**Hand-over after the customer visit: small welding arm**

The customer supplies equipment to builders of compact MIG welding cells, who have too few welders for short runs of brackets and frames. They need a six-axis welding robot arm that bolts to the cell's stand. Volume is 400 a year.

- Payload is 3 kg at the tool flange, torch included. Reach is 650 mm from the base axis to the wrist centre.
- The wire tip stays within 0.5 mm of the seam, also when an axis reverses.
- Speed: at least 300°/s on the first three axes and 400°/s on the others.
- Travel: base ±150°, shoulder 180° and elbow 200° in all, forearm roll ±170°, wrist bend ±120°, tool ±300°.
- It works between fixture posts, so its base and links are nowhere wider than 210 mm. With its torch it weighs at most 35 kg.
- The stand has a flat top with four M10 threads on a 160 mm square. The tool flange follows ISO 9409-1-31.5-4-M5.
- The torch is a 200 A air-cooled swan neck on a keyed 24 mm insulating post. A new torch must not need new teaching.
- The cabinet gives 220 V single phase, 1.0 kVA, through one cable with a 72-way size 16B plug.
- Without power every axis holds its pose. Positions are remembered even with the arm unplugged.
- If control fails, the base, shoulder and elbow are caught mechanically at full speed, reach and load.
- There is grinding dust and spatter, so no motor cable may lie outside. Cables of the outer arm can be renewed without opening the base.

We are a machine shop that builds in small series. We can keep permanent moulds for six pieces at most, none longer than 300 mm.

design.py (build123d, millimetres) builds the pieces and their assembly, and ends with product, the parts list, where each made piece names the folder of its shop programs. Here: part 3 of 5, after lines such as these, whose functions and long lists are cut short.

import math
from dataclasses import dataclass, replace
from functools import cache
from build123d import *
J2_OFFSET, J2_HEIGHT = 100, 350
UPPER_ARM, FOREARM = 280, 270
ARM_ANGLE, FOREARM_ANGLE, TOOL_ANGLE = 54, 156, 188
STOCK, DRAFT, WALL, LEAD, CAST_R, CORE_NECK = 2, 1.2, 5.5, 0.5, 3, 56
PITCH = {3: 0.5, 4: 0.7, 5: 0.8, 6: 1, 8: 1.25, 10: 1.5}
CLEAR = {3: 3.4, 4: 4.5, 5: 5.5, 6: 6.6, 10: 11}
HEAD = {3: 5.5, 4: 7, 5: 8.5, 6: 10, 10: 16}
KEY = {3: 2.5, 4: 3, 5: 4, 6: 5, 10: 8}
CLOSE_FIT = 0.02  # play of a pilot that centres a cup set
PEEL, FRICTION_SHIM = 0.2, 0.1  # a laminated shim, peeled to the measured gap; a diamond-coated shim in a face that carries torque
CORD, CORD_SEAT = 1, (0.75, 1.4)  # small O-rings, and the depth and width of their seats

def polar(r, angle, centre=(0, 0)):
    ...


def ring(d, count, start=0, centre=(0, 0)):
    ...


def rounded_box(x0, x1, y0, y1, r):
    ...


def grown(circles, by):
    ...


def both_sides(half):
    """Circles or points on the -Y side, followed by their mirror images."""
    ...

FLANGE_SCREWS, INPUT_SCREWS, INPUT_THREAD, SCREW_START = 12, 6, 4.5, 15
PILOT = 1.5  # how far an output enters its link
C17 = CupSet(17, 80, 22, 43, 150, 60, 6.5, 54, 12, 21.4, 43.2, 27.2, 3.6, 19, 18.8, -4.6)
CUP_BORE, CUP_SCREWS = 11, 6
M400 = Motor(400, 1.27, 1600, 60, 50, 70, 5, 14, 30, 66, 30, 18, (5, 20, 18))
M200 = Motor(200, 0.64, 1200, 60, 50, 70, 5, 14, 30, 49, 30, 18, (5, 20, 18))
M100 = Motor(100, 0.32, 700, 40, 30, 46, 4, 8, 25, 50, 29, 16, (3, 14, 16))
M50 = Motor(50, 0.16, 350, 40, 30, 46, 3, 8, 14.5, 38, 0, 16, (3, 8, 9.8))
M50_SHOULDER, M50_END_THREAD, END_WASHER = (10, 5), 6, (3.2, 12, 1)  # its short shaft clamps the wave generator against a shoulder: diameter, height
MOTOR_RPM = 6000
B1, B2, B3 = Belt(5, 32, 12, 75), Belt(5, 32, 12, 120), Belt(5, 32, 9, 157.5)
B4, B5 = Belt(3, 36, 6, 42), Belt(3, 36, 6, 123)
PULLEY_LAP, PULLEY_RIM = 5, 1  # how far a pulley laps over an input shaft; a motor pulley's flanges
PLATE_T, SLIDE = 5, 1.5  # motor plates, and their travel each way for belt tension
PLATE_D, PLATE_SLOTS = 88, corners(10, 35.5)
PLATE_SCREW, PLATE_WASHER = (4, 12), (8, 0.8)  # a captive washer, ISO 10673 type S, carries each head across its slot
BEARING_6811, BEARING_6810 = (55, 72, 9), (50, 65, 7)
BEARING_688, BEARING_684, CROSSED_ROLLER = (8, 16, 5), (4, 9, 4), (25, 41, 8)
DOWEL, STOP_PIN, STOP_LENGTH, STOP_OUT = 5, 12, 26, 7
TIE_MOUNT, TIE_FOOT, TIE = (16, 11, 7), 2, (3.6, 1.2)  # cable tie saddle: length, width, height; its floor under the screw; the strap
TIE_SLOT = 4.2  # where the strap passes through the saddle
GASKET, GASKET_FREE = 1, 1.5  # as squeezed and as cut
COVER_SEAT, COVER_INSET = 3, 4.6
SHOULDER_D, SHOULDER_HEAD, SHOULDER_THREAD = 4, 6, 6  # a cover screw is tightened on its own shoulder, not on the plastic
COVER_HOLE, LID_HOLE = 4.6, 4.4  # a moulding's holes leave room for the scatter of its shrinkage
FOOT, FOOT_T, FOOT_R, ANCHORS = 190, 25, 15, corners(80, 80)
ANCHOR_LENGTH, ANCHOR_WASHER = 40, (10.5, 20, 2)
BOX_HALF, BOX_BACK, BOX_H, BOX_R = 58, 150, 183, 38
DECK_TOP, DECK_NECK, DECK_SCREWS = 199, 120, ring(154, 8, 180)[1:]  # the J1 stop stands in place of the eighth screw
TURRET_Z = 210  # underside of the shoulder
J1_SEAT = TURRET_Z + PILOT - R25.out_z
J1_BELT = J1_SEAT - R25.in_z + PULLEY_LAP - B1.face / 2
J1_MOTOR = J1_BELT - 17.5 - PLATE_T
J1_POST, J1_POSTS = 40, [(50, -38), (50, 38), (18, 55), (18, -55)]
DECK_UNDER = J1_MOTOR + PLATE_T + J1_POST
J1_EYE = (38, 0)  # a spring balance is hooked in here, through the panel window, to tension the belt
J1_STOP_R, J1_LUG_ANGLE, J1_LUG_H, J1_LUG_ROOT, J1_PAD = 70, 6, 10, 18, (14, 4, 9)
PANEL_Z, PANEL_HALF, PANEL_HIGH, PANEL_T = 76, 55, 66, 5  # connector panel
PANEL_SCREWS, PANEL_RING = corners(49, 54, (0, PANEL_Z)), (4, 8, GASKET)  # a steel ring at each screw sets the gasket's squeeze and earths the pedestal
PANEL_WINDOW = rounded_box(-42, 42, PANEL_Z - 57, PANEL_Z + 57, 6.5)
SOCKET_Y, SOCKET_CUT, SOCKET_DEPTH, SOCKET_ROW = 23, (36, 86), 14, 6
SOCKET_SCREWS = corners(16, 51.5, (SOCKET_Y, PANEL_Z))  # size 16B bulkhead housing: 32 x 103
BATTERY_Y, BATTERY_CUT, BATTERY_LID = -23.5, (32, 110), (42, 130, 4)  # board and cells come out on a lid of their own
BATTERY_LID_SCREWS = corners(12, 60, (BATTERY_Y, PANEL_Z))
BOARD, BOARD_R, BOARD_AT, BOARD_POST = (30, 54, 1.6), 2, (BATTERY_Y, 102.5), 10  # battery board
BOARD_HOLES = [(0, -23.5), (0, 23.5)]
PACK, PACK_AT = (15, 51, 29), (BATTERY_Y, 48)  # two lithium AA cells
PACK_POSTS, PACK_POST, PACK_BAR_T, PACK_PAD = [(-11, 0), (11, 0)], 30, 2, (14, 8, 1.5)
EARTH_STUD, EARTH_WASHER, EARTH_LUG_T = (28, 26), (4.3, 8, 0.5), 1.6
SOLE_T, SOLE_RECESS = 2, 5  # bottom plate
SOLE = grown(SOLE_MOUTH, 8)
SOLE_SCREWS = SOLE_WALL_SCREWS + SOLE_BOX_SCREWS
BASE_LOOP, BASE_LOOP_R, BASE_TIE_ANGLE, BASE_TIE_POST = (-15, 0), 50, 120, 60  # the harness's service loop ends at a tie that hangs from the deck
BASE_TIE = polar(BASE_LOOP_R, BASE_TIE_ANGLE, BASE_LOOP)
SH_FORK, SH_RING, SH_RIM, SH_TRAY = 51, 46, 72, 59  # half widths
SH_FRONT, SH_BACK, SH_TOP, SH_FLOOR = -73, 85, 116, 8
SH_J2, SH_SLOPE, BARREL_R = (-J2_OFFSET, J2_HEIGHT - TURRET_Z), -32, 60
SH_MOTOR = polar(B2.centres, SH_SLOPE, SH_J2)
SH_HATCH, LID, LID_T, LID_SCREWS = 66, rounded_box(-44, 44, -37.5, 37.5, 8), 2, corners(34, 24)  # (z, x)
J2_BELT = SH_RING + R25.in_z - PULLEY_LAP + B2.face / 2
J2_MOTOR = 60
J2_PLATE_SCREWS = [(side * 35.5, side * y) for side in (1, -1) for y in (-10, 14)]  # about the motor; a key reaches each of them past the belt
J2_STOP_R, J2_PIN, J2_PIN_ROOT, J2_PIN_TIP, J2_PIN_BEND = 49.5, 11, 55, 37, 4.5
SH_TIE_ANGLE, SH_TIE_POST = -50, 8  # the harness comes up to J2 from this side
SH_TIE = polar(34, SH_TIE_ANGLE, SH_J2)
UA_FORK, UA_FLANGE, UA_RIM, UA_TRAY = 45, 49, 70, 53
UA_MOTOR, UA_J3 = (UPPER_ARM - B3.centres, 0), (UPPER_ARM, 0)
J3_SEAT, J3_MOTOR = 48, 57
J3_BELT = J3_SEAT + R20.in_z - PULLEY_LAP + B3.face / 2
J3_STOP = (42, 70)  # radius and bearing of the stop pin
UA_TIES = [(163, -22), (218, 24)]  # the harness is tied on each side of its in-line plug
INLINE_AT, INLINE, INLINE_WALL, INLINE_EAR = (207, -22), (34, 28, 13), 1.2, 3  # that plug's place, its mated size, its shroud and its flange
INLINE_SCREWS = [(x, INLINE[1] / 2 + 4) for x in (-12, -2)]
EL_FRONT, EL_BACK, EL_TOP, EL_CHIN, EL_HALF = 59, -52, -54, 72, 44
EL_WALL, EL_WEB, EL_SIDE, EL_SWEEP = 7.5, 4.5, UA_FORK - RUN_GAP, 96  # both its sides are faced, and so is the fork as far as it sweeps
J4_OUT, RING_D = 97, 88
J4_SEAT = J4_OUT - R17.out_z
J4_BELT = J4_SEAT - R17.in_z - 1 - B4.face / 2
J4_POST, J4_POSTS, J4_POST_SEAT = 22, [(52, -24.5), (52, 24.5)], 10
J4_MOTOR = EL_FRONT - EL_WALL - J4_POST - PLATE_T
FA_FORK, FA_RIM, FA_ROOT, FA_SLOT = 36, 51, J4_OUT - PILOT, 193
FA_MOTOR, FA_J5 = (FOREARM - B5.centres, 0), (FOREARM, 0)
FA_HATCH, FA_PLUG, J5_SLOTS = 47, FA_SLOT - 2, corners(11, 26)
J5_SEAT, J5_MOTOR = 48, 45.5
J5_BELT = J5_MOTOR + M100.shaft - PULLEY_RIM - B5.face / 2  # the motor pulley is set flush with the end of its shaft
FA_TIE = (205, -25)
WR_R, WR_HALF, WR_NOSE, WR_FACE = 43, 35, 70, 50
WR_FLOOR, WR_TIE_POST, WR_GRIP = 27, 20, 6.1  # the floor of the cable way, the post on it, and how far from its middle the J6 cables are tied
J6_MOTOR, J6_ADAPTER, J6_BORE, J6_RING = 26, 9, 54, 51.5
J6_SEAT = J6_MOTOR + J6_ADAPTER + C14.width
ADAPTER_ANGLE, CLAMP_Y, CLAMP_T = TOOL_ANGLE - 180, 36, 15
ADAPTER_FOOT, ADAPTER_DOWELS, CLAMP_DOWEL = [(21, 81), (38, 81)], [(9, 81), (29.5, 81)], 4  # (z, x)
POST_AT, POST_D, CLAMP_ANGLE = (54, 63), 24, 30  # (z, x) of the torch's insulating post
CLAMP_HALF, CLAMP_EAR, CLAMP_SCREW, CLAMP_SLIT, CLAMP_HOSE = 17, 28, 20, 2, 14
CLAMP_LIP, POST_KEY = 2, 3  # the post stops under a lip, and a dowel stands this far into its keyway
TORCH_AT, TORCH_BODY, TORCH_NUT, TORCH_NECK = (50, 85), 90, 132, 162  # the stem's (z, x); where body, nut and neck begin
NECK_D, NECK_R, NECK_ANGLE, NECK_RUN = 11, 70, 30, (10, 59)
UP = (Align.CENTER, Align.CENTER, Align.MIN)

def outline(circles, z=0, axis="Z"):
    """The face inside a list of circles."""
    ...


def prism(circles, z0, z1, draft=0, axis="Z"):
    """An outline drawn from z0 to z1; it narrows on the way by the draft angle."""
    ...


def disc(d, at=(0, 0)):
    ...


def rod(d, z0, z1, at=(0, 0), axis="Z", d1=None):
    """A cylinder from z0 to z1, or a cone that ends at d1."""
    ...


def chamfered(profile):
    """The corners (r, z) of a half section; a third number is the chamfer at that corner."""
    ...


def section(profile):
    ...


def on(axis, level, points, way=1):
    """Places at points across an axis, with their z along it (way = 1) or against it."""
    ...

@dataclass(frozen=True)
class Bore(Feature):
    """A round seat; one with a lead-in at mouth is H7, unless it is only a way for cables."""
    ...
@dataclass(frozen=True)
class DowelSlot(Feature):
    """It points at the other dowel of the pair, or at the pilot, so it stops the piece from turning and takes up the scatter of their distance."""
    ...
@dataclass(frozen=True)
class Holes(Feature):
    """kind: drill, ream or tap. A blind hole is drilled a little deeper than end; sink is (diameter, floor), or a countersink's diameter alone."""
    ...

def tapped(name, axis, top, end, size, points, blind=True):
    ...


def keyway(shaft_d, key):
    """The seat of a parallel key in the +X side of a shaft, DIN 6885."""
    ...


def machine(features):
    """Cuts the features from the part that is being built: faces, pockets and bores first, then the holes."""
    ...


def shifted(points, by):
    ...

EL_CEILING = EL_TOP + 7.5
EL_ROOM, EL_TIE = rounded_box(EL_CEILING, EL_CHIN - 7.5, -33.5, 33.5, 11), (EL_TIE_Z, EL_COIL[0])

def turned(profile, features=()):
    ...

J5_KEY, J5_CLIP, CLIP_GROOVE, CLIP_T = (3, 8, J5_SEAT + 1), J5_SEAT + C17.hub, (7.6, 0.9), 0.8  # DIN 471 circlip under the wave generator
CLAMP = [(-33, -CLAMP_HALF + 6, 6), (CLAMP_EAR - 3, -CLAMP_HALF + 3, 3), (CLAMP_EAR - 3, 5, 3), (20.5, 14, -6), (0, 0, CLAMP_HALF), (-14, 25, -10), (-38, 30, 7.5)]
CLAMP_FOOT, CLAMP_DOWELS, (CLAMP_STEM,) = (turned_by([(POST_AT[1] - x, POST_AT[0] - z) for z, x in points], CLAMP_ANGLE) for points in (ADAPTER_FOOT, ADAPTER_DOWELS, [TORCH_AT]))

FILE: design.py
CLAMP_CUTS = [
    Bore("post", "Z", -CLAMP_T, -CLAMP_LIP, POST_D, mouth=-CLAMP_T),
    Holes("lip", "Z", 0, -CLAMP_T, POST_D - 2 * CLAMP_LIP, [(0, 0)]),
    Holes("adapter screws", "Z", 0, -CLAMP_T, CLEAR[5], CLAMP_FOOT),
    DowelSlot("dowel slot", "Z", 0, -6.5, CLAMP_DOWEL, *CLAMP_DOWELS),
    Holes("adapter dowel", "Z", 0, -CLAMP_T, CLAMP_DOWEL, CLAMP_DOWELS[1:], "ream"),
    Holes("clocking dowel", "Y", CLAMP_HALF, POST_D / 2 - 1, CLAMP_DOWEL, [(-CLAMP_T / 2, 0)], "ream"),
    Holes("torch hose", "Z", 0, -CLAMP_T, CLAMP_HOSE, [CLAMP_STEM]),
    Holes("pinch screw", "Y", -CLAMP_HALF, 0, CLEAR[5], [(-CLAMP_T / 2, CLAMP_SCREW)]),
    tapped("pinch thread", "Y", 0, 9, 5, [(-CLAMP_T / 2, CLAMP_SCREW)], False),
    tapped("locking screw", "Y", -CLAMP_HALF, -POST_D / 2 + 1, 5, [(-CLAMP_T / 2, 0)], False),
]


def make_torch_clamp():
    with BuildPart() as clamp:
        add(prism(CLAMP, 0, -CLAMP_T))
        machine(CLAMP_CUTS)
        with Locations((CLAMP_EAR, 0, -CLAMP_T / 2)):
            Box(2 * CLAMP_EAR, CLAMP_SLIT, CLAMP_T, mode=Mode.SUBTRACT)
    return clamp.part


# ================================================================ laser-cut and die-cut pieces
def flat(circles, thickness, holes=(), slots=(), windows=()):
    """holes: (diameter, points); slots: (points, direction) for M4 screws."""
    with BuildPart() as plate:
        with BuildSketch():
            add(outline(circles))
            for d, points in holes:
                with Locations(*points):
                    Circle(d / 2, mode=Mode.SUBTRACT)
            if slots:
                with Locations(*slots[0]):
                    SlotCenterToCenter(2 * SLIDE, CLEAR[4], rotation=slots[1], mode=Mode.SUBTRACT)
            for window in windows:
                add(outline(window), mode=Mode.SUBTRACT)
        extrude(amount=thickness)
    return plate.part


def motor_holes(motor):
    return [(motor.pilot + 0.2, [(0, 0)]), (motor.screw, motor.holes)]


J1_SLOTS, J4_SLOTS = shifted(J1_POSTS, (-B1.centres, 0)), shifted(J4_POSTS, (-B4.centres, 0))
J2_SLOTS = [(x, -y) for x, y in J2_PLATE_SCREWS]  # the plate faces the drive side


def make_j1_motor_plate():
    return flat(both_sides([(*J1_SLOTS[3], 8.5), (24, -25, 8), (*J1_EYE, 8)]) + [(-B1.centres, 0, -38)], PLATE_T, [*motor_holes(M400), (6, [J1_EYE])], (J1_SLOTS, 0))


def make_j2_motor_plate():
    return flat(disc(PLATE_D), PLATE_T, motor_holes(M400), (J2_SLOTS, -SH_SLOPE))

def make_j3_motor_plate():
    return flat(disc(PLATE_D), PLATE_T, motor_holes(M200), (PLATE_SLOTS, 0))


def make_j4_motor_plate():
    return flat(both_sides([(-17, -16, 4), (-1, -23, -3), (6.6, -25.2, 4.5), (14, -24.7, 5), (17, -15, 4)]), PLATE_T, motor_holes(M100), (J4_SLOTS, 0))


def make_j5_motor_plate():
    return flat(rounded_box(-23, 23, -32, 32, 7), PLATE_T, motor_holes(M100), (J5_SLOTS, 0))


def make_bottom_plate():
    return flat(SOLE, SOLE_T, [(CLEAR[4], SOLE_SCREWS)])


def make_shoulder_lid():
    return flat(LID, LID_T, [(LID_HOLE, LID_SCREWS)])


def make_lid_gasket():
    return flat(LID, GASKET_FREE, [(SH_HATCH, [(0, 0)]), (LID_HOLE, LID_SCREWS)])


BOARD_SCREWS, PACK_SCREWS = shifted(BOARD_HOLES, BOARD_AT), shifted(PACK_POSTS, PACK_AT)


def on_panel(y, width, height, r=3):
    return rounded_box(y - width / 2, y + width / 2, PANEL_Z - height / 2, PANEL_Z + height / 2, r)


PANEL_EDGE, BATTERY_EDGE, BATTERY_WINDOW = on_panel(0, 2 * PANEL_HALF, 2 * PANEL_HIGH, 4), on_panel(BATTERY_Y, *BATTERY_LID[:2]), on_panel(BATTERY_Y, *BATTERY_CUT)


def make_connector_panel():
    return flat(PANEL_EDGE, PANEL_T, [(CLEAR[4], PANEL_SCREWS), (4, [*SOCKET_SCREWS, EARTH_STUD]), (3, BATTERY_LID_SCREWS)], windows=[on_panel(SOCKET_Y, *SOCKET_CUT), BATTERY_WINDOW])


def make_panel_gasket():
    return flat(PANEL_EDGE, GASKET_FREE, [(PANEL_RING[1], PANEL_SCREWS)], windows=[PANEL_WINDOW])


def make_battery_lid():
    return flat(BATTERY_EDGE, BATTERY_LID[2], [(LID_HOLE, BATTERY_LID_SCREWS), (CLEAR[3], BOARD_SCREWS + PACK_SCREWS)])


def make_battery_gasket():
    return flat(BATTERY_EDGE, GASKET_FREE, [(LID_HOLE, BATTERY_LID_SCREWS)], windows=[BATTERY_WINDOW])


def make_battery_bar():
    return flat([(*p, 4) for p in PACK_POSTS], PACK_BAR_T, [(CLEAR[3], PACK_POSTS)])


def make_battery_board():
    return flat(rounded_box(-BOARD[0] / 2, BOARD[0] / 2, -BOARD[1] / 2, BOARD[1] / 2, BOARD_R), BOARD[2], [(3.2, BOARD_HOLES)])


# ================================================================ bought parts
@cache
def cap_screw(d, length):
    """ISO 4762"""
    with BuildPart() as screw:
        revolve(section([(0, -length), (d / 2, -length, d / 10), (d / 2, 0), (HEAD[d] / 2, 0), (HEAD[d] / 2, d, d / 10), (0, d)]), Axis.Z)
        with BuildSketch(Plane.XY.offset(d)):
            RegularPolygon(KEY[d] / 2, 6, major_radius=False)
        extrude(amount=-0.55 * d, mode=Mode.SUBTRACT)
    return screw.part


@cache
def washer_screw(d, length, washer):
    """ISO 10644: a cap screw with a captive washer, whose underside is at z = 0."""
    outer, thickness = washer
    with BuildPart() as screw:
        Cylinder(outer / 2, thickness, align=UP)
        with Locations((0, 0, thickness)):
            add(cap_screw(d, length))
    return screw.part


@cache
def button_screw(d, length):
    """ISO 7380"""
    with BuildPart() as screw:
        revolve(section([(0, -length), (d / 2, -length, d / 10), (d / 2, 0), (0.95 * d, 0), (0.95 * d, 0.08 * d), (0.72 * d, 0.38 * d), (0.42 * d, 0.55 * d), (0, 0.55 * d)]), Axis.Z)
        with BuildSketch(Plane.XY.offset(0.55 * d)):
            RegularPolygon((d + 1) / 4, 6, major_radius=False)
        extrude(amount=-0.35 * d, mode=Mode.SUBTRACT)
    return screw.part


@cache
def sunk_screw(d, length):
    """ISO 10642"""
    with BuildPart() as screw:
        revolve(section([(0, -length), (d / 2, -length, d / 10), (d / 2, -0.62 * d), (1.12 * d, 0), (0, 0)]), Axis.Z)
        with BuildSketch():
            RegularPolygon((d + 1) / 4, 6, major_radius=False)
        extrude(amount=-0.4 * d, mode=Mode.SUBTRACT)
    return screw.part


@cache
def shoulder_screw(shoulder, threaded):
    with BuildPart() as screw:
        end = -shoulder - threaded
        revolve(section([(0, end), (1.5, end, 0.3), (1.5, -shoulder), (SHOULDER_D / 2, -shoulder), (SHOULDER_D / 2, 0), (SHOULDER_HEAD / 2, 0), (SHOULDER_HEAD / 2, 3, 0.3), (0, 3)]), Axis.Z)
        with BuildSketch(Plane.XY.offset(3)):
            RegularPolygon(1, 6, major_radius=False)
        extrude(amount=-1.8, mode=Mode.SUBTRACT)
    return screw.part


@cache
def set_screw(d, length):
    """ISO 4026"""
    with BuildPart() as screw:
        revolve(section([(0, -length), (d / 2, -length, 0.12 * d), (d / 2, 0), (0, 0)]), Axis.Z)
        with BuildSketch():
            RegularPolygon(d / 4, 6, major_radius=False)
        extrude(amount=-d / 2, mode=Mode.SUBTRACT)
    return screw.part


@cache
def dowel(d, length):
    """ISO 2338 or ISO 8734"""
    return turned([(0, 0), (d / 2, 0, d / 10), (d / 2, length, d / 10), (0, length)])


@cache
def bush(bore, outer, length):
    """A washer, a shim or a spacer ring."""
    return turned([(bore / 2, 0), (outer / 2, 0), (outer / 2, length), (bore / 2, length)])


def circlip():
    """DIN 471, 8 x 0.8, as it sits in its groove."""
    inner = CLIP_GROOVE[0] / 2
    with BuildPart() as clip:
        with BuildSketch():
            with Locations((0, 0.3)):
                Circle(inner + 1.2)
            RectangleRounded(6.6, inner + 3, 1, align=(Align.CENTER, Align.MAX))
            Circle(inner, mode=Mode.SUBTRACT)
            Rectangle(1.8, 2 * inner, align=(Align.CENTER, Align.MAX), mode=Mode.SUBTRACT)
            with Locations((-2.1, -5.4), (2.1, -5.4)):
                Circle(0.6, mode=Mode.SUBTRACT)
        extrude(amount=CLIP_T)
    return clip.part


def o_ring(bore, cord):
    with BuildPart() as seal:
        Torus((bore + cord) / 2, cord / 2)
    return seal.part


def lip_seal(bore, outer, width):
    return turned([(outer / 2, 0), (outer / 2, width), (bore / 2 + 0.5, width), (bore / 2, width / 3), (bore / 2 + 1, width / 4), (bore / 2 + 1.5, width - 1), (outer / 2 - 1.2, width - 1), (outer / 2 - 1.2, 0)])


@cache
def bearing_ring(bearing, inner):
    """The outer ring is drawn with the rolling parts and the seals."""
    (bore, outer, width), step = bearing, (bearing[1] - bearing[0]) / 6
    if inner:
        return turned([(bore / 2, 0, 0.2), (bore / 2 + step - 0.05, 0), (bore / 2 + step - 0.05, width), (bore / 2, width, 0.2)])
    return turned([(bore / 2 + step, 0.3), (outer / 2 - step, 0.3), (outer / 2 - step, 0), (outer / 2, 0, 0.2), (outer / 2, width, 0.2),
                   (outer / 2 - step, width), (outer / 2 - step, width - 0.3), (bore / 2 + step, width - 0.3)])


def tapped_depth(length, stud):
    return min(12, length - 2.5) if stud else length


@cache
def standoff(d, length, stud=0):
    """A hexagon spacer, tapped at both ends, or with a stud on top."""
    with BuildPart() as post:
        with BuildSketch():
            RegularPolygon((1.5 * d + 1) / 2, 6, major_radius=False)
        extrude(amount=length)
        Cylinder(d / 2, tapped_depth(length, stud), align=UP, mode=Mode.SUBTRACT)
        if stud:
            add(rod(d, length, length + stud))
    return post.part


@cache
def reducer_housing(u):
    top = u.out_z - PILOT - 1
    return turned([(u.shaft_d / 2 + 0.45, -u.depth), (u.body_d / 2, -u.depth, 0.8), (u.body_d / 2, 0), (u.flange_d / 2, 0), (u.flange_d / 2, u.flange_t), (u.body_d / 2, u.flange_t),
                   (u.body_d / 2, top, 0.8), (u.out_d / 2 + 0.1, top), (u.out_d / 2 + 0.1, 2), (u.shaft_d / 2 + 0.45, 2)],
                  [Holes("flange", "Z", u.flange_t, 0, CLEAR[u.flange_m], ring(u.flange_pcd, FLANGE_SCREWS, SCREW_START))])


@cache
def reducer_output(u):
    return turned([(u.shaft_d / 2 + 0.1, 2.1), (u.out_d / 2, 2.1), (u.out_d / 2, u.out_z, 0.3), (u.shaft_d / 2 + 0.1, u.out_z)],
                  [Holes("output", "Z", u.out_z, u.out_z - u.out_thread, u.out_m, ring(u.out_pcd, u.out_count))])


@cache
def reducer_input(u):
    return turned([(u.bore / 2, -u.in_z), (u.in_d / 2, -u.in_z, 0.3), (u.in_d / 2, -u.depth - 0.1), (u.shaft_d / 2, -u.depth - 0.1), (u.shaft_d / 2, u.out_z + 1, LEAD), (u.bore / 2, u.out_z + 1)],
                  [Holes("input", "Z", -u.in_z, INPUT_THREAD - u.in_z, 3, ring(u.in_pcd, INPUT_SCREWS))])


def circular_spline(c, start=0):
    rim = (c.od - CLOSE_FIT) / 2  # h6
    return turned([(c.teeth_d / 2 + 0.05, 0), (rim, 0, 0.3), (rim, c.width, 0.3), (c.teeth_d / 2 + 0.05, c.width)], [Holes("screws", "Z", c.width, 0, CLEAR[3], ring(c.pcd, c.count, start))])


def flexspline(c):
    r, low = c.teeth_d / 2 - 0.1, -c.cup
    return turned([(CUP_BORE / 2, low), (c.boss_d / 2, low), (c.boss_d / 2, low + 0.6), (r - 0.3, low + 0.6, 1.5), (r - 0.3, -0.5), (r, 0), (r, c.width - 0.3), (r - 0.8, c.width - 0.3),
                   (r - 0.8, low + 1.1, 1.3), (c.boss_d / 2, low + 1.1), (c.boss_d / 2, low + c.boss_t), (CUP_BORE / 2, low + c.boss_t)],
                  [Holes("screws", "Z", low + c.boss_t, low, CLEAR[3], ring(c.boss_pcd, CUP_SCREWS))])


def hub_keyway(m):
    width = m.key[0]
    return Pos(m.shaft_d / 2, 0, 0) * Box(2 * {3: 1.4, 5: 2.3}[width], width, 60, mode=Mode.PRIVATE)


def wave_generator(c):
    with BuildPart() as plug:
        add(rod(c.teeth_d - 1.9, 0, c.width - 0.3))
        add(rod(c.hub_d, min(c.hub, 0), c.width + (c.hub if c.hub > 0 else -0.3)))
        add([rod(M50.shaft_d, -10, 20), hub_keyway(M50)], mode=Mode.SUBTRACT)
    return plug.part


def motor_block(m, z0, z1, relief):
    """The square frame between two levels; behind the flange its corners are cut away for the screws."""
    with BuildPart() as block:
        with BuildSketch(Plane.XY.offset(z0)):
            RectangleRounded(m.square, m.square, m.square / 9)
            if relief:
                with Locations(*ring(m.pcd + 6, 4, 45)):
                    Circle(HEAD[m.screw] / 2 + 3.5, mode=Mode.SUBTRACT)
        extrude(amount=z1 - z0)
    return block.part


@cache
def motor_stator(m):
    with BuildPart() as stator:
        add(motor_block(m, -m.flange, 0, False))
        add(motor_block(m, -m.stator, -m.flange, True))
        add(rod(m.pilot, 0, 2.5))
        add(rod(m.shaft_d + 0.1, -m.stator, 3), mode=Mode.SUBTRACT)
        add(rod(m.square / 2 + 0.6, 8 - m.stator, -10), mode=Mode.SUBTRACT)
        machine([Holes("screws", "Z", 0, -m.flange, CLEAR[m.screw], m.holes)])
    return stator.part


@cache
def motor_rotor(m):
    with BuildPart() as rotor:
        add(rod(m.shaft_d, -m.stator - m.brake + 0.5, m.shaft))
        add(rod(m.square / 2, 8.1 - m.stator, -10.1))
        machine([keyway(m.shaft_d, m.key)])
        if m is M50:
            add(rod(M50_SHOULDER[0], 2.8, M50_SHOULDER[1]))
            add(rod(3, m.shaft - M50_END_THREAD, m.shaft), mode=Mode.SUBTRACT)
    return rotor.part


@cache
def motor_brake(m):
    with BuildPart() as brake:
        add(motor_block(m, -m.stator - m.brake, -m.stator, True))
        add(rod(m.shaft_d + 0.1, -m.stator - m.brake, 0), mode=Mode.SUBTRACT)
    return brake.part


@cache
def motor_encoder(m):
    """The encoder's cap, with the motor's two keyed plugs beside it."""
    with BuildPart() as cap:
        with BuildSketch(Plane.XY.offset(-m.length)):
            Circle(m.square / 2 - 3)
            with Locations((m.square - 11, 0)):
                Rectangle(m.square, m.square, mode=Mode.SUBTRACT)
        extrude(amount=m.encoder)
        fillet(cap.edges().group_by(Axis.Z)[0], 1.5)
        for k in (0, 1):
            with Locations(m.socket(k)):
                Box(11, 9, m.encoder - 7, align=UP)
    return cap.part


@cache
def parallel_key(shaft_d, size):
    with BuildPart() as key:
        add(keyway(shaft_d, size).solids())
    return key.part


def hub_radius(m):
    return m.shaft_d / 2 + {60: 8, 40: 5}[m.square]


def set_screw_level(belt):
    return -belt.face / 2 - PULLEY_RIM - belt.hub / 2


@cache
def motor_pulley(belt, m):
    """The middle of its teeth is at z = 0, and its hub below."""
    half, rim = belt.face / 2, belt.pitch_r + 1.8
    with BuildPart() as pulley:
        with BuildSketch(Plane.XY.offset(-half)):
            Circle(belt.tip_r)
            with PolarLocations(0, belt.teeth):
                add(outline(belt.groove), mode=Mode.SUBTRACT)
        extrude(amount=belt.face)
        add([rod(2 * hub_radius(m), -half - PULLEY_RIM - belt.hub, -half), *(rod(2 * rim, s * half, s * (half + PULLEY_RIM)) for s in (-1, 1))])
        add([rod(m.shaft_d, -30, 30), hub_keyway(m), rod(m.screw - 1, 0, 30, (set_screw_level(belt), 0), "Y")], mode=Mode.SUBTRACT)
    return pulley.part


def timing_belt(belt):
    """Round a pulley at the origin and another on +x; a tooth lies at -x."""
    k = belt.pitch / 5
    tooth = [(u * k, belt.tip_r - depth * k) for u, depth in ((-1.65, 0), (-1.3, 1), (-0.7, 1.9), (0.7, 1.9), (1.3, 1), (1.65, 0))]
    quarter = math.pi * belt.pitch_r / 2

    def point(s, r):
        s = (s + quarter) % belt.length
        side, s = (1, s) if s < belt.length / 2 else (-1, s - belt.length / 2)
        x, y = polar(r, 90 + math.degrees(s / belt.pitch_r)) if s < 2 * quarter else (s - 2 * quarter, -r)
        return belt.centres / 2 + side * (x - belt.centres / 2), side * y

    with BuildPart() as loop:
        with BuildSketch():
            teeth = Wire.make_polygon([point(n * belt.pitch + u, r) for n in range(belt.length // belt.pitch) for u, r in tooth])
            add(Face(outline([(x, 0, belt.pitch_r + 1.15 * k) for x in (0, belt.centres)]).outer_wire(), [teeth]))
        extrude(amount=belt.width / 2, both=True)
    return loop.part


def far_phase(belt):
    """How the pulley at the far end is turned, so that its grooves meet the belt's teeth."""
    return -(belt.length / 2 % belt.pitch) / belt.pitch * 360 / belt.teeth


def hatch_plug():
    """Its bead snaps in behind the wall."""
    r = FA_HATCH / 2 + 0.25
    return turned([(0, 1.5), (0, 0), (r - 1.5, 0), (r - 1.5, -10), (r - 0.8, -10), (r + 0.5, -8), (r + 0.5, -7.5), (r, -7.5), (r, 0), (r + 1, 0), (r + 1, 1.5, 0.6)])


def friction_shim(c):
    return flat(disc(c.boss_d), FRICTION_SHIM, [(CUP_BORE + 0.2, [(0, 0)]), (CLEAR[3], ring(c.boss_pcd, CUP_SCREWS))])


def earth_lug():
    """Its wire leaves along +x."""
    with BuildPart() as lug:
        add(prism([(0, 0, 4), (7, 0, 2)], 0, EARTH_LUG_T))
        add(rod(4.2, 7, 14, (0, 2.1), "X"))
        add([rod(4.3, 0, EARTH_LUG_T), rod(2.6, 7.5, 14, (0, 2.1), "X")], mode=Mode.SUBTRACT)
    return lug.part


@cache
def tie_mount(insert=False):
    """The cables run along its X; the strap passes through it above the screw's head, or above a threaded insert that is screwed from behind."""
    with BuildPart() as mount:
        Box(*TIE_MOUNT, align=UP)
        if insert:
            Cylinder(3 / 2, TIE_SLOT, align=UP, mode=Mode.SUBTRACT)
        else:
            with Locations((0, 0, TIE_MOUNT[2])):
                CounterBoreHole(CLEAR[3] / 2, 3.1, TIE_MOUNT[2] - TIE_FOOT)
        with Locations((0, 0, TIE_SLOT)):
            Box(TIE[0] + 1, TIE_MOUNT[1], TIE[1] + 0.2, align=UP, mode=Mode.SUBTRACT)
    return mount.part


def tie_loop(loop, head):
    """A strap about X round an outline (y, z), with its head at a point of it."""
    with BuildPart() as tie:
        add(prism(grown(loop, TIE[1]), -TIE[0] / 2, TIE[0] / 2, axis="X"))
        with Locations((0, *head)):
            Box(TIE[0] + 1.6, 4.4, 5, align=(Align.CENTER, Align.MIN, Align.CENTER))
        add(prism(loop, -TIE[0], TIE[0], axis="X"), mode=Mode.SUBTRACT)
    return tie.part


def cable_tie(wide, high):
    """Drawn round its mount's bridge and a bundle of that section."""
    side, top = wide / 2 - 2, TIE_MOUNT[2] + high
    right = [(5.4, 6.3, 0.8), *[(side, TIE_MOUNT[2] + 2, 2)] * (wide > TIE_MOUNT[1] + 2), (side, top - 2, 2)]
    return tie_loop(right + [(-y, z, r) for y, z, r in right[::-1]], (side + 2.2, TIE_MOUNT[2] + high / 2))


def post_tie():
    """Drawn round the wrist's post and the two J6 cables."""
    return tie_loop([(0, 0, 4), (2, WR_GRIP, 2.1), (-2, WR_GRIP, 2.1)], (4.4, 3))


def inline_outline(inset=0):
    return grown(rounded_box(-INLINE[1] / 2, INLINE[1] / 2, INLINE_EAR, INLINE_EAR + INLINE[2], 2), -inset)


def inline_socket():
    """The fixed half of the in-line plug, on its flange; the cables run along X."""
    length, width, _ = INLINE
    with BuildPart() as socket:
        add(prism(inline_outline(), -length / 2, length / 8, axis="X"))
        add(prism(rounded_box(-length / 2 + 1, 3, 3 - width / 2, width / 2 + 8, 2), 0, INLINE_EAR))
        add(prism(inline_outline(INLINE_WALL), -length / 8, length / 8, axis="X"), mode=Mode.SUBTRACT)
        with Locations(*INLINE_SCREWS):
            Hole(CLEAR[3] / 2, 2 * INLINE_EAR)
    return socket.part


def inline_plug():
    """The free half, with the thumb pad of its latch."""
    length, top = INLINE[0], INLINE_EAR + INLINE[2]
    with BuildPart() as plug:
        add(prism(inline_outline(INLINE_WALL), -length / 8, length / 2, axis="X"))
        add(prism(rounded_box(length / 8, length / 2 - 3, -4, 4, 1), top - INLINE_WALL, top + 1))
    return plug.part


def backup_branch():
    """A heat-shrink tee on an encoder cable along X; the backup pair leaves by its leg toward -Y."""
    with BuildPart() as tee:
        add([rod(SIGNAL_D + 1.6, -BRANCH / 2, BRANCH / 2, axis="X"), rod(BACKUP_D + 1.4, 0, -BRANCH / 2, axis="Y")])
        add([rod(SIGNAL_D, -BRANCH, BRANCH, axis="X"), rod(BACKUP_D, 0, -BRANCH, axis="Y")], mode=Mode.SUBTRACT)
    return tee.part


def body_socket():
    """Heavy-duty bulkhead connector, size 16B, with a 72-way insert; its flange stands on z = 0."""
    with BuildPart() as socket:
        add(prism(rounded_box(-21.5, 21.5, -56.5, 56.5, 4), 0, 4))
        add(prism(rounded_box(-21.5, 21.5, -46.5, 46.5, 5), 4, 27))
        add(prism(rounded_box(-17.5, 17.5, -42.5, 42.5, 3), 16, 27), mode=Mode.SUBTRACT)
        add(prism(rounded_box(-17, 17, -39, 39, 2), -SOCKET_DEPTH, 24))
        with Locations((0, 0, 24)):
            with GridLocations(5, SOCKET_ROW, 6, 12):
                Hole(1, 5)
        for y in (-28, 28):  # locking pins
            add(rod(5, -25, -21, (y, 18), "X"))
            add(rod(5, 21, 25, (y, 18), "X"))
        machine([Holes("screws", "Z", 4, 0, CLEAR[4], shifted(SOCKET_SCREWS, (-SOCKET_Y, -PANEL_Z)))])
    return socket.part


def battery_pack():
    return prism(rounded_box(0, PACK[2], -PACK[0] / 2, PACK[0] / 2, 6), -PACK[1] / 2, PACK[1] / 2, axis="Y")


# The torch, in the tool's frame: insulating post, body, cable stem, gland nut and swan neck.
def torch_post():
    with BuildPart() as post:
        add(rod(POST_D - CLOSE_FIT, CLAMP_Y + CLAMP_LIP, TORCH_BODY, POST_AT, "Y"))
        chamfer(post.edges().filter_by(GeomType.CIRCLE).sort_by(Axis.Y)[0], LEAD)
        slot = [(*polar(r, 180 + CLAMP_ANGLE, POST_AT), (CLAMP_DOWEL + CLOSE_FIT) / 2) for r in (POST_D / 2 - POST_KEY, POST_D)]  # keyway
        add(prism(slot, CLAMP_Y, CLAMP_Y + CLAMP_T / 2 + CLAMP_DOWEL, axis="Y"), mode=Mode.SUBTRACT)
    return post.part


def torch_body():
    rows = [(TORCH_BODY, 12, 13), (TORCH_BODY + 6, 14, 14), (TORCH_BODY + 22, 14.5, 12), (TORCH_BODY + 30, 13.5, 8)]  # level, radius at the stem and at the post
    with BuildPart() as body:
        loft([outline([(*TORCH_AT, a), (*POST_AT, b)], y, "Y") for y, a, b in rows])
        add(rod(27, rows[-1][0], TORCH_NUT, TORCH_AT, "Y", 20))
    return body.part


def about_stem(profile):
    with BuildPart() as piece:
        revolve(Face(Wire.make_polygon([(TORCH_AT[1] + r, y, TORCH_AT[0]) for r, y in chamfered(profile)])), Axis((TORCH_AT[1], 0, TORCH_AT[0]), (0, 1, 0)))
    return piece.part


def torch_stem():
    y = CLAMP_Y + CLAMP_T + 5
    return about_stem([(1, y), (4.5, y, 1), (4.5, y + 5), (7, y + 5, 1), (7, y + 13, 1), (5.5, y + 13), (5.5, y + 17), (8, y + 17, 1), (8, TORCH_BODY), (1, TORCH_BODY)])


def torch_nut():
    y = TORCH_NUT
    return about_stem([(1, y), (8, y), (8, y + 5), (11.5, y + 5, 1.5), (11.5, y + 15, 1.5), (9, y + 15), (9, y + 21), (10.5, y + 21, 1), (10.5, TORCH_NECK, 1), (1, TORCH_NECK)])


NECK_BEND = (TORCH_AT[1] - NECK_R, TORCH_NECK + NECK_RUN[0])
TORCH_TIP = (*polar(NECK_RUN[1], 90 + NECK_ANGLE, polar(NECK_R, NECK_ANGLE, NECK_BEND)), TORCH_AT[0])


def torch_neck():
    with BuildPart() as neck:
        with BuildLine(Plane.XY.offset(TORCH_AT[0])):
            Line((TORCH_AT[1], TORCH_NECK), polar(NECK_R, 0, NECK_BEND))
            CenterArc(NECK_BEND, NECK_R, 0, NECK_ANGLE)
            Line(polar(NECK_R, NECK_ANGLE, NECK_BEND), TORCH_TIP[:2])
        with BuildSketch(Plane.ZX.offset(TORCH_NECK)):
            with Locations(TORCH_AT):
                Circle(NECK_D / 2)
                Circle(1, mode=Mode.SUBTRACT)
        sweep()
        chamfer(neck.faces().filter_by(GeomType.PLANE).sort_by(Axis.Y)[-1].outer_wire().edges(), 1.5)
    return neck.part


BASE = Pos(0, 0, ANCHOR_LENGTH - ANCHOR_WASHER[2] - FOOT_T)  # the stand's top; z = 0 lies at the tips of the anchor bolts, inside the stand


def frame(origin, angle):
    return BASE * Plane.XZ.location * Location((*origin, 0), angle)


J2_AT = (-J2_OFFSET, J2_HEIGHT)
J3_AT = polar(UPPER_ARM, ARM_ANGLE, J2_AT)
J5_AT = polar(FOREARM, FOREARM_ANGLE, J3_AT)
SH, UA, FA, WR = frame((0, TURRET_Z), 0), frame(J2_AT, ARM_ANGLE), frame(J3_AT, FOREARM_ANGLE), frame(J5_AT, TOOL_ANGLE)
FLIP, ALONG = Rot(180, 0, 0), Plane.YZ.location
SH_BELT = SH * Location((*SH_J2, 0), SH_SLOPE)
J4_AXIS, J6_AXIS = FA * ALONG, WR * ALONG
TORCH = frame(J5_AT, TOOL_ANGLE - ADAPTER_ANGLE)
CLAMP_AT = TORCH * Plane((POST_AT[1], CLAMP_Y, POST_AT[0]), x_dir=(-math.cos(math.radians(CLAMP_ANGLE)), 0, math.sin(math.radians(CLAMP_ANGLE))), z_dir=(0, -1, 0)).location


def sides(link, rim):
    """A cover's or a gasket's place on the idle side and on the drive side."""
    return [link * Pos(0, 0, rim), link * FLIP * Pos(0, 0, rim)]


# ================================================================ what each piece is
def made(build, material, finish, threads=(), **more):
    return build(), dict(folder=build.__name__[5:], material=material, finish=finish, **({"threads": list(threads)} if threads else {}), **more)


def bought(shape, name, finish=None, material=None, grams=None, threads=(), **more):
    given = dict(finish=finish, material=material, grams=grams and round(grams, 2), threads=list(threads))
    return shape, dict(bought=name, **{k: v for k, v in given.items() if v}, **more)


def thread(d, start, end, male=False):
    return {"male": male, "d": d, "pitch": PITCH[d], "from": list(start), "to": list(end)}


def threads(d, points, z0, z1):
    return [thread(d, (*p, z0), (*p, z1)) for p in points]


WHITE, BLUE, BLACK = "#ecece8 paint", "#9cc0e2 plastic", "#221f24 anodised aluminium"
ALUMINIUM, CAST, STEEL = "aluminium 6061-T6", "aluminium A356", "mild steel S235"  # the castings leave the foundry in T6, which has no step of its own
STOP_STEEL = "alloy steel 42CrMo4"  # bar, quenched and tempered as sold
COVER_ABS = "ABS, flame-retardant V-0"  # common ABS burns on once spatter has lit it


def screw(d, length, finish="blackened steel", **more):
    return bought(cap_screw(d, length), f"ISO4762 M{d}x{length}", finish, **more)


def plate_screw():
    """Tightened to 3 N m."""
    d, length = PLATE_SCREW
    return bought(washer_screw(d, length, PLATE_WASHER), f"hexagon socket cap screw M{d} x {length}, 10.9, with captive hardened washer, ISO 10644", "blackened steel", "steel", 2.1,
                  [thread(d, (0, 0, 0), (0, 0, PLATE_WASHER[1] - length), True)])


def button(d, length):
    return bought(button_screw(d, length), f"ISO7380 M{d}x{length}", "zinc steel")


def grub(d, length):
    return bought(set_screw(d, length), f"ISO4026 M{d}x{length}", "blackened steel")


def pin(d, length):
    return bought(dowel(d, length), f"ISO2338 {d}x{length}")


def hard_pin(d, length):
    """Drawn at the middle of its m6 tolerance."""
    return bought(dowel(d + 0.01, length), f"hardened dowel pin {d} m6 x {length}, steel, ISO 8734", "ground steel", "hardened steel, 60 HRC", 0.0062 * d * d * length)


def sunk(d, length):
    return bought(sunk_screw(d, length), f"ISO10642 M{d}x{length}", "zinc steel")


def post(d, length, stud=0, finish="zinc steel"):
    return bought(standoff(d, length, stud), f"hexagon standoff M{d} x {length}, {'male-female' if stud else 'tapped through'}", finish, "steel", 0.013 * d * d * length,
                  threads(d, [(0, 0)], 0, tapped_depth(length, stud)) + ([thread(d, (0, 0, length), (0, 0, length + stud), True)] if stud else []))


def cover_screw(shoulder, threaded=SHOULDER_THREAD):
    return bought(shoulder_screw(shoulder, threaded), f"shoulder screw {SHOULDER_D} x {shoulder}, thread M3 x {threaded} with nylon patch, hexagon socket", "zinc steel", "steel", 1.3,
                  [thread(3, (0, 0, -shoulder), (0, 0, -shoulder - threaded), True)])


def key(m, size=None):
    width, length, _ = size = size or m.key
    return bought(parallel_key(m.shaft_d, size), f"parallel key DIN 6885 A {width} x {width} x {length}", "bright steel", "steel", 0.0074 * width * width * length)


def peeled(bore, outer, thickness):
    shape = bush(bore, outer, thickness)
    return bought(shape, f"peelable shim ring {bore:g} x {outer:g}, peeled to about {thickness}", "bright steel", "steel", 0.0078 * shape.volume)


def diamond_shim(c):
    return bought(friction_shim(c), f"diamond-coated friction shim {FRICTION_SHIM} for a size {c.size} flexspline", "grey steel", "spring steel", 0.3)


def seal(bore, cord=CORD):
    return bought(o_ring(bore, cord), f"ORING {bore:g}x{cord}", "black rubber")


def saddle():
    return bought(tie_mount(), "cable tie mount 16 x 11 x 7 for an M3 screw, nylon", "white plastic", "PA6", 1)


def inline(shape, grams):
    return bought(shape, "in-line connector, 40-way, keyed and latched, 250 V 3 A, with a mounting flange", "black plastic", "PBT-GF30", grams)


def strap(shape):
    return bought(shape, "cable tie 3.6 x 140, nylon, 180 N", "white plastic", "pa66", 0.7, flexible=True)


def bearing(size, inner):
    kinds = {BEARING_6811: ("sealed thin section ball bearing 6811-2RS, 55 x 72 x 9", 83), BEARING_6810: ("sealed thin section ball bearing 6810-2RS, 50 x 65 x 7", 52),
             CROSSED_ROLLER: ("thin crossed roller bearing, preloaded, 25 x 41 x 8", 50),
             BEARING_688: ("sealed ball bearing 688-2RS, 8 x 16 x 5", 4), BEARING_684: ("sealed ball bearing 684-2RS, 4 x 9 x 4", 1)}
    name, grams = kinds[size]
    return bought(bearing_ring(size, inner), name, "bright steel", "bearing steel", grams * (0.35 if inner else 0.65))


def reducer(u, part):
    name = f"strain wave reducer, sealed hollow unit size {u.size} with crossed roller bearing, {u.ratio} to 1, {u.rated} N m, flange {u.flange_d}, bore {u.bore}"
    if part == "housing":
        return bought(reducer_housing(u), name, "grey steel", "alloy steel", 0.71 * u.grams)
    if part == "output":
        return bought(reducer_output(u), name, "bright steel", "bearing steel", 0.22 * u.grams, threads(u.out_m, ring(u.out_pcd, u.out_count), u.out_z, u.out_z - u.out_thread))
    return bought(reducer_input(u), name, "bright steel", "alloy steel", 0.07 * u.grams, threads(3, ring(u.in_pcd, INPUT_SCREWS), -u.in_z, INPUT_THREAD - u.in_z))


def cup_set(c, part):
    name = f"strain wave reducer, cup component set {c.size}, {c.ratio} to 1, {c.rated} N m, wave generator bored {M50.shaft_d} with a keyway"
    if part == "spline":
        return bought(circular_spline(c, SCREW_START if c is C17 else 0), name, "grey steel", "cast iron", 0.5 * c.grams)
    if part == "flexspline":
        return bought(flexspline(c), name, "bright steel", "alloy steel", 0.2 * c.grams)
    return bought(wave_generator(c), name, "bright steel", "bearing steel", 0.3 * c.grams)


def motor(m, part):
    name = f"AC servo motor {m.watts} W 200 V, {m.square} flange, {m.torque} N m, {MOTOR_RPM} rpm, 17 bit multi-turn encoder, keyed shaft" + (", 24 V spring brake" if m.brake else " with shoulder and end thread, shaft seal")
    build, finish, material, share = {"stator": (motor_stator, "black paint", "steel", 0.5 if m.brake else 0.72), "rotor": (motor_rotor, "bright steel", "steel", 0.2),
                                      "brake": (motor_brake, "grey steel", "steel", 0.25), "encoder": (motor_encoder, "#a02020 plastic", "PBT-GF30", 0.05 if m.brake else 0.08)}[part]
    end_thread = threads(3, [(0, 0)], m.shaft, m.shaft - M50_END_THREAD) if m is M50 and part == "rotor" else ()
    return bought(build(m), name, finish, material, share * m.grams, end_thread)


def pulley(belt, m):
    shape, z = motor_pulley(replace(belt, centres=0), m), set_screw_level(belt)
    return bought(shape, f"timing pulley HTD {belt.pitch}M, {belt.teeth} teeth, {belt.width} mm belt, bore {m.shaft_d}, keyway", "aluminium", "aluminium 6061",
                  shape.volume * 0.0027, [thread(m.screw - 1, (0, m.shaft_d / 2, z), (0, hub_radius(m), z))])


def toothed_belt(belt):
    return bought(timing_belt(belt), f"timing belt round-tooth {belt.pitch} mm, {belt.width} wide, endless, {belt.length} long, {belt.length // belt.pitch} teeth", "black rubber", "rubber",
                  0.00068 * belt.pitch * belt.width * belt.length, flexible=True)


def torch(shape, finish, material, grams):
    return bought(shape, "MIG robot torch 200 A, air-cooled, 30 degree swan neck, on a keyed insulating post", finish, material, grams)


# ================================================================ where each piece goes
PIECES, COPIES, BODIES = {}, {}, {"base": []}


def fit(name, body, piece, *places):
    """The copies of one piece; it also enters them in the product's lists."""
    shape, PIECES[name] = piece
    COPIES[name] = [f"{name}-{k + 1}" for k in range(len(places))]
    BODIES.setdefault(body, []).extend(COPIES[name])
    return [place * shape for place in places]


def at(link, z, points=((0, 0),), way=1, axis="Z"):
    return [link * place for place in on(axis, z, points, way)]


def lift(link, z, angle=0, xy=(0, 0)):
    return link * Location((*xy, z), angle)


def in_hub(j, belt, m):
    """The set screw that holds a keyed pulley along its shaft."""
    return at(PULLEY[j], hub_radius(m), [(set_screw_level(belt), 0)], axis="Y")


def groove_ends(link, groove):
    return [lift(link, groove.end, angle + turn, polar(groove.r, angle)) for angle, turn in ((groove.first, 180), (groove.last, 0))]


def flank(link, holes):
    return [link * place for place in holes.places]


PANEL = BASE * Plane.YZ.offset(BOX_BACK + GASKET).location
J5_AXIS, J5_OUTPUT = FA * Pos(*FA_J5) * FLIP, WR * FLIP
# For each belt stage: the reducer's seat, its input as turned toward the motor, the motor's flange, its shaft, its pulley and the belt.
SEAT = {1: lift(BASE, J1_SEAT), 2: lift(SH, -SH_RING, xy=SH_J2), 3: lift(UA, -J3_SEAT, xy=UA_J3), 4: lift(J4_AXIS, J4_SEAT), 5: lift(J5_AXIS, J5_SEAT)}
OUTPUT = {1: SEAT[1], 2: lift(UA, -SH_RING), 3: lift(FA, -J3_SEAT, 22.5), 4: SEAT[4]}
INPUT = {1: SEAT[1], 2: lift(SEAT[2], 0, SH_SLOPE), 3: lift(SEAT[3], 0, 180), 4: SEAT[4], 5: lift(SEAT[5], 0, 180)}
PLATE = {1: lift(BASE, J1_MOTOR, xy=(B1.centres, 0)), 2: lift(SH, -J2_MOTOR, xy=SH_MOTOR) * FLIP, 3: lift(UA, -J3_MOTOR, xy=UA_MOTOR) * FLIP,
         4: lift(J4_AXIS, J4_MOTOR, xy=(B4.centres, 0)), 5: lift(FA, -J5_MOTOR, xy=FA_MOTOR) * FLIP}
MOTOR = {**PLATE, 1: lift(PLATE[1], 0, 180), 4: lift(PLATE[4], 0, 180), 6: lift(J6_AXIS, J6_MOTOR, 90)}
BELT = {1: lift(INPUT[1], J1_BELT - J1_SEAT), 2: lift(INPUT[2], SH_RING - J2_BELT), 3: lift(INPUT[3], J3_SEAT - J3_BELT), 4: lift(INPUT[4], J4_BELT - J4_SEAT), 5: lift(INPUT[5], J5_BELT - J5_SEAT)}
SHAFT = {1: MOTOR[1], 2: lift(MOTOR[2], 0, -SH_SLOPE), 3: lift(MOTOR[3], 0, far_phase(B3)), 4: MOTOR[4], 5: MOTOR[5], 6: MOTOR[6]}
PULLEY = {1: lift(SHAFT[1], J1_BELT - J1_MOTOR), 2: lift(SHAFT[2], J2_BELT - J2_MOTOR), 3: lift(SHAFT[3], J3_BELT - J3_MOTOR),
          4: lift(SHAFT[4], J4_BELT - J4_MOTOR) * FLIP, 5: lift(SHAFT[5], J5_BELT - J5_MOTOR)}
J6_SET = lift(J6_AXIS, J6_SEAT) * FLIP
J6_WAVE = lift(SHAFT[6], J6_SEAT - J6_MOTOR) * FLIP
J2_IDLE, J3_IDLE = lift(UA, UA_FORK - BEARING_6811[2]), lift(FA, EL_SIDE - BEARING_6810[2])
J5_IDLE, J5_DRIVE = lift(WR, WR_HALF - BEARING_6810[2]), lift(WR, -WR_HALF)

J2_STOP, J3_PIN = lift(SH_BELT, J2_PIN_ROOT) * FLIP, lift(UA, UA_FORK - STOP_OUT, xy=polar(*J3_STOP, UA_J3))
ELBOW_CAP = lift(J4_AXIS, EL_BACK - GASKET) * FLIP
J1_FIXED, J1_MOVING = lift(BASE, DECK_TOP, 180), lift(BASE, TURRET_Z + J1_LUG_ROOT) * FLIP
J1_PADS = [lift(J1_FIXED, LEAD, side * J1_LUG_ANGLE / 2) * Pos(J1_STOP_R, side * J1_PAD[1] / 2) for side in (-1, 1)]
J1_COLLAR, J4_COLLAR = lift(BASE, TURRET_Z + SH_FLOOR, 90), lift(J4_AXIS, J4_OUT + 8)
BATTERY, EARTH = lift(PANEL, PANEL_T + GASKET), lift(PANEL, 0, 180, EARTH_STUD) * FLIP
BOARD_PLACE, PACK_BAR = lift(BATTERY, -BOARD_POST, xy=BOARD_AT) * Rot(0, 180, 0), lift(BATTERY, -PACK_POST, xy=PACK_AT) * FLIP
TIES = {"Base": lift(BASE, DECK_UNDER - BASE_TIE_POST, BASE_TIE_ANGLE + 90, BASE_TIE) * FLIP, "Shoulder": lift(SH, SH_TRAY + SH_TIE_POST, SH_TIE_ANGLE, SH_TIE),
        "Upper arm": lift(UA, UA_TRAY, xy=UA_TIES[0]), "J3 loop": lift(UA, UA_TRAY, 180, UA_TIES[1]), "Elbow": lift(*at(FA, EL_CEILING, [EL_TIE], axis="Y"), 0, 90),
        "Forearm": lift(FA, FA_RIM, 180, FA_TIE)}
INLINE_PLACE = lift(UA, UA_TRAY, xy=INLINE_AT)
WRIST_TIE = lift(WR, WR_FLOOR + WR_TIE_POST)


def cover_screws(link, rim, cover):
    return [place for side in sides(link, rim + GASKET) for place in at(side, COVER_SEAT, cover.points)]


def flange_screws(j, u):
    return at(SEAT[j], u.flange_t, ring(u.flange_pcd, FLANGE_SCREWS, SCREW_START))


def output_screws(j, u, grip):
    return at(OUTPUT[j], u.out_z + grip, ring(u.out_pcd, u.out_count))


def pulley_screws(j, u, grip):
    return at(INPUT[j], -u.in_z - grip, ring(u.in_pcd, INPUT_SCREWS), -1)


def motor_screws(j, m):
    return at(MOTOR[j], -m.flange, m.holes, -1)


# ================================================================ order of assembly
def way(link, direction=(0, 0, 1)):
    return [round(v, 5) for v in (link * Pos(direction)).position - link.position]


def spot(link, point=(0, 0, 0)):
    return [round(v, 3) for v in (link * Pos(point)).position]


def put(names, link=None, direction=(0, 0, 1), travel=40):
    copies = [copy for name in names.split(", ") for copy in COPIES.get(name, [name])]
    return {"put": copies, **({"from": way(link, direction), "travel": travel} if link else {})}


def in_place(name, how):
    return {"put": COPIES[name], "in_place": how}


def group(name, steps, link, direction, travel):
    return [{"group": name, "steps": steps}, put("@" + name, link, direction, travel)]


OUT, IN = (0, 0, 1), (0, 0, -1)


def unit(j):
    return f"J{j} reducer housing, J{j} reducer output, J{j} reducer input"


def rings(name):
    return f"{name} outer ring, {name} inner ring"


def flank_steps(name, link, holes):
    return [put(copy, place, OUT, 10) for copy, place in zip(COPIES[name], flank(link, holes))]


def tie_steps(name):
    return [put(f"{name} tie mount", TIES[name], OUT, 20), put(f"{name} tie screw", TIES[name], OUT, 20), in_place(f"{name} cable tie", "tied")]


def motor_steps(j, link, direction, travel):
    """A motor gets its plate and pulley on the bench, and its belt is laid round that pulley. As it goes in, the belt slides
    onto the reducer's pulley, which has no flange; then the plate is drawn back until the belt is tight."""
    steps = [put(f"J{j} motor stator, J{j} motor rotor, J{j} motor brake, J{j} motor encoder"), put(f"J{j} motor plate", MOTOR[j]), put(f"J{j} motor screw", MOTOR[j], IN, 12),
             put(f"J{j} motor key", SHAFT[j], (1, 0, 0), 10), put(f"J{j} motor pulley", MOTOR[j]), put(f"J{j} set screw", PULLEY[j], (0, 1, 0), 15), in_place(f"J{j} belt", "wound")]
    return [*group(f"J{j} motor", steps, link, direction, travel), put(f"J{j} plate screw", link, direction, 15)]


def cover_steps(name, link):
    half = len(COPIES[f"{name} cover screw"]) // 2
    return [step for k, side in enumerate((OUT, IN)) for step in (put(f"{name} gasket-{k + 1}", link, side), put(f"{name} cover-{k + 1}", link, side),
                                                                  put(", ".join(COPIES[f"{name} cover screw"][k * half:(k + 1) * half]), link, side, 30))]
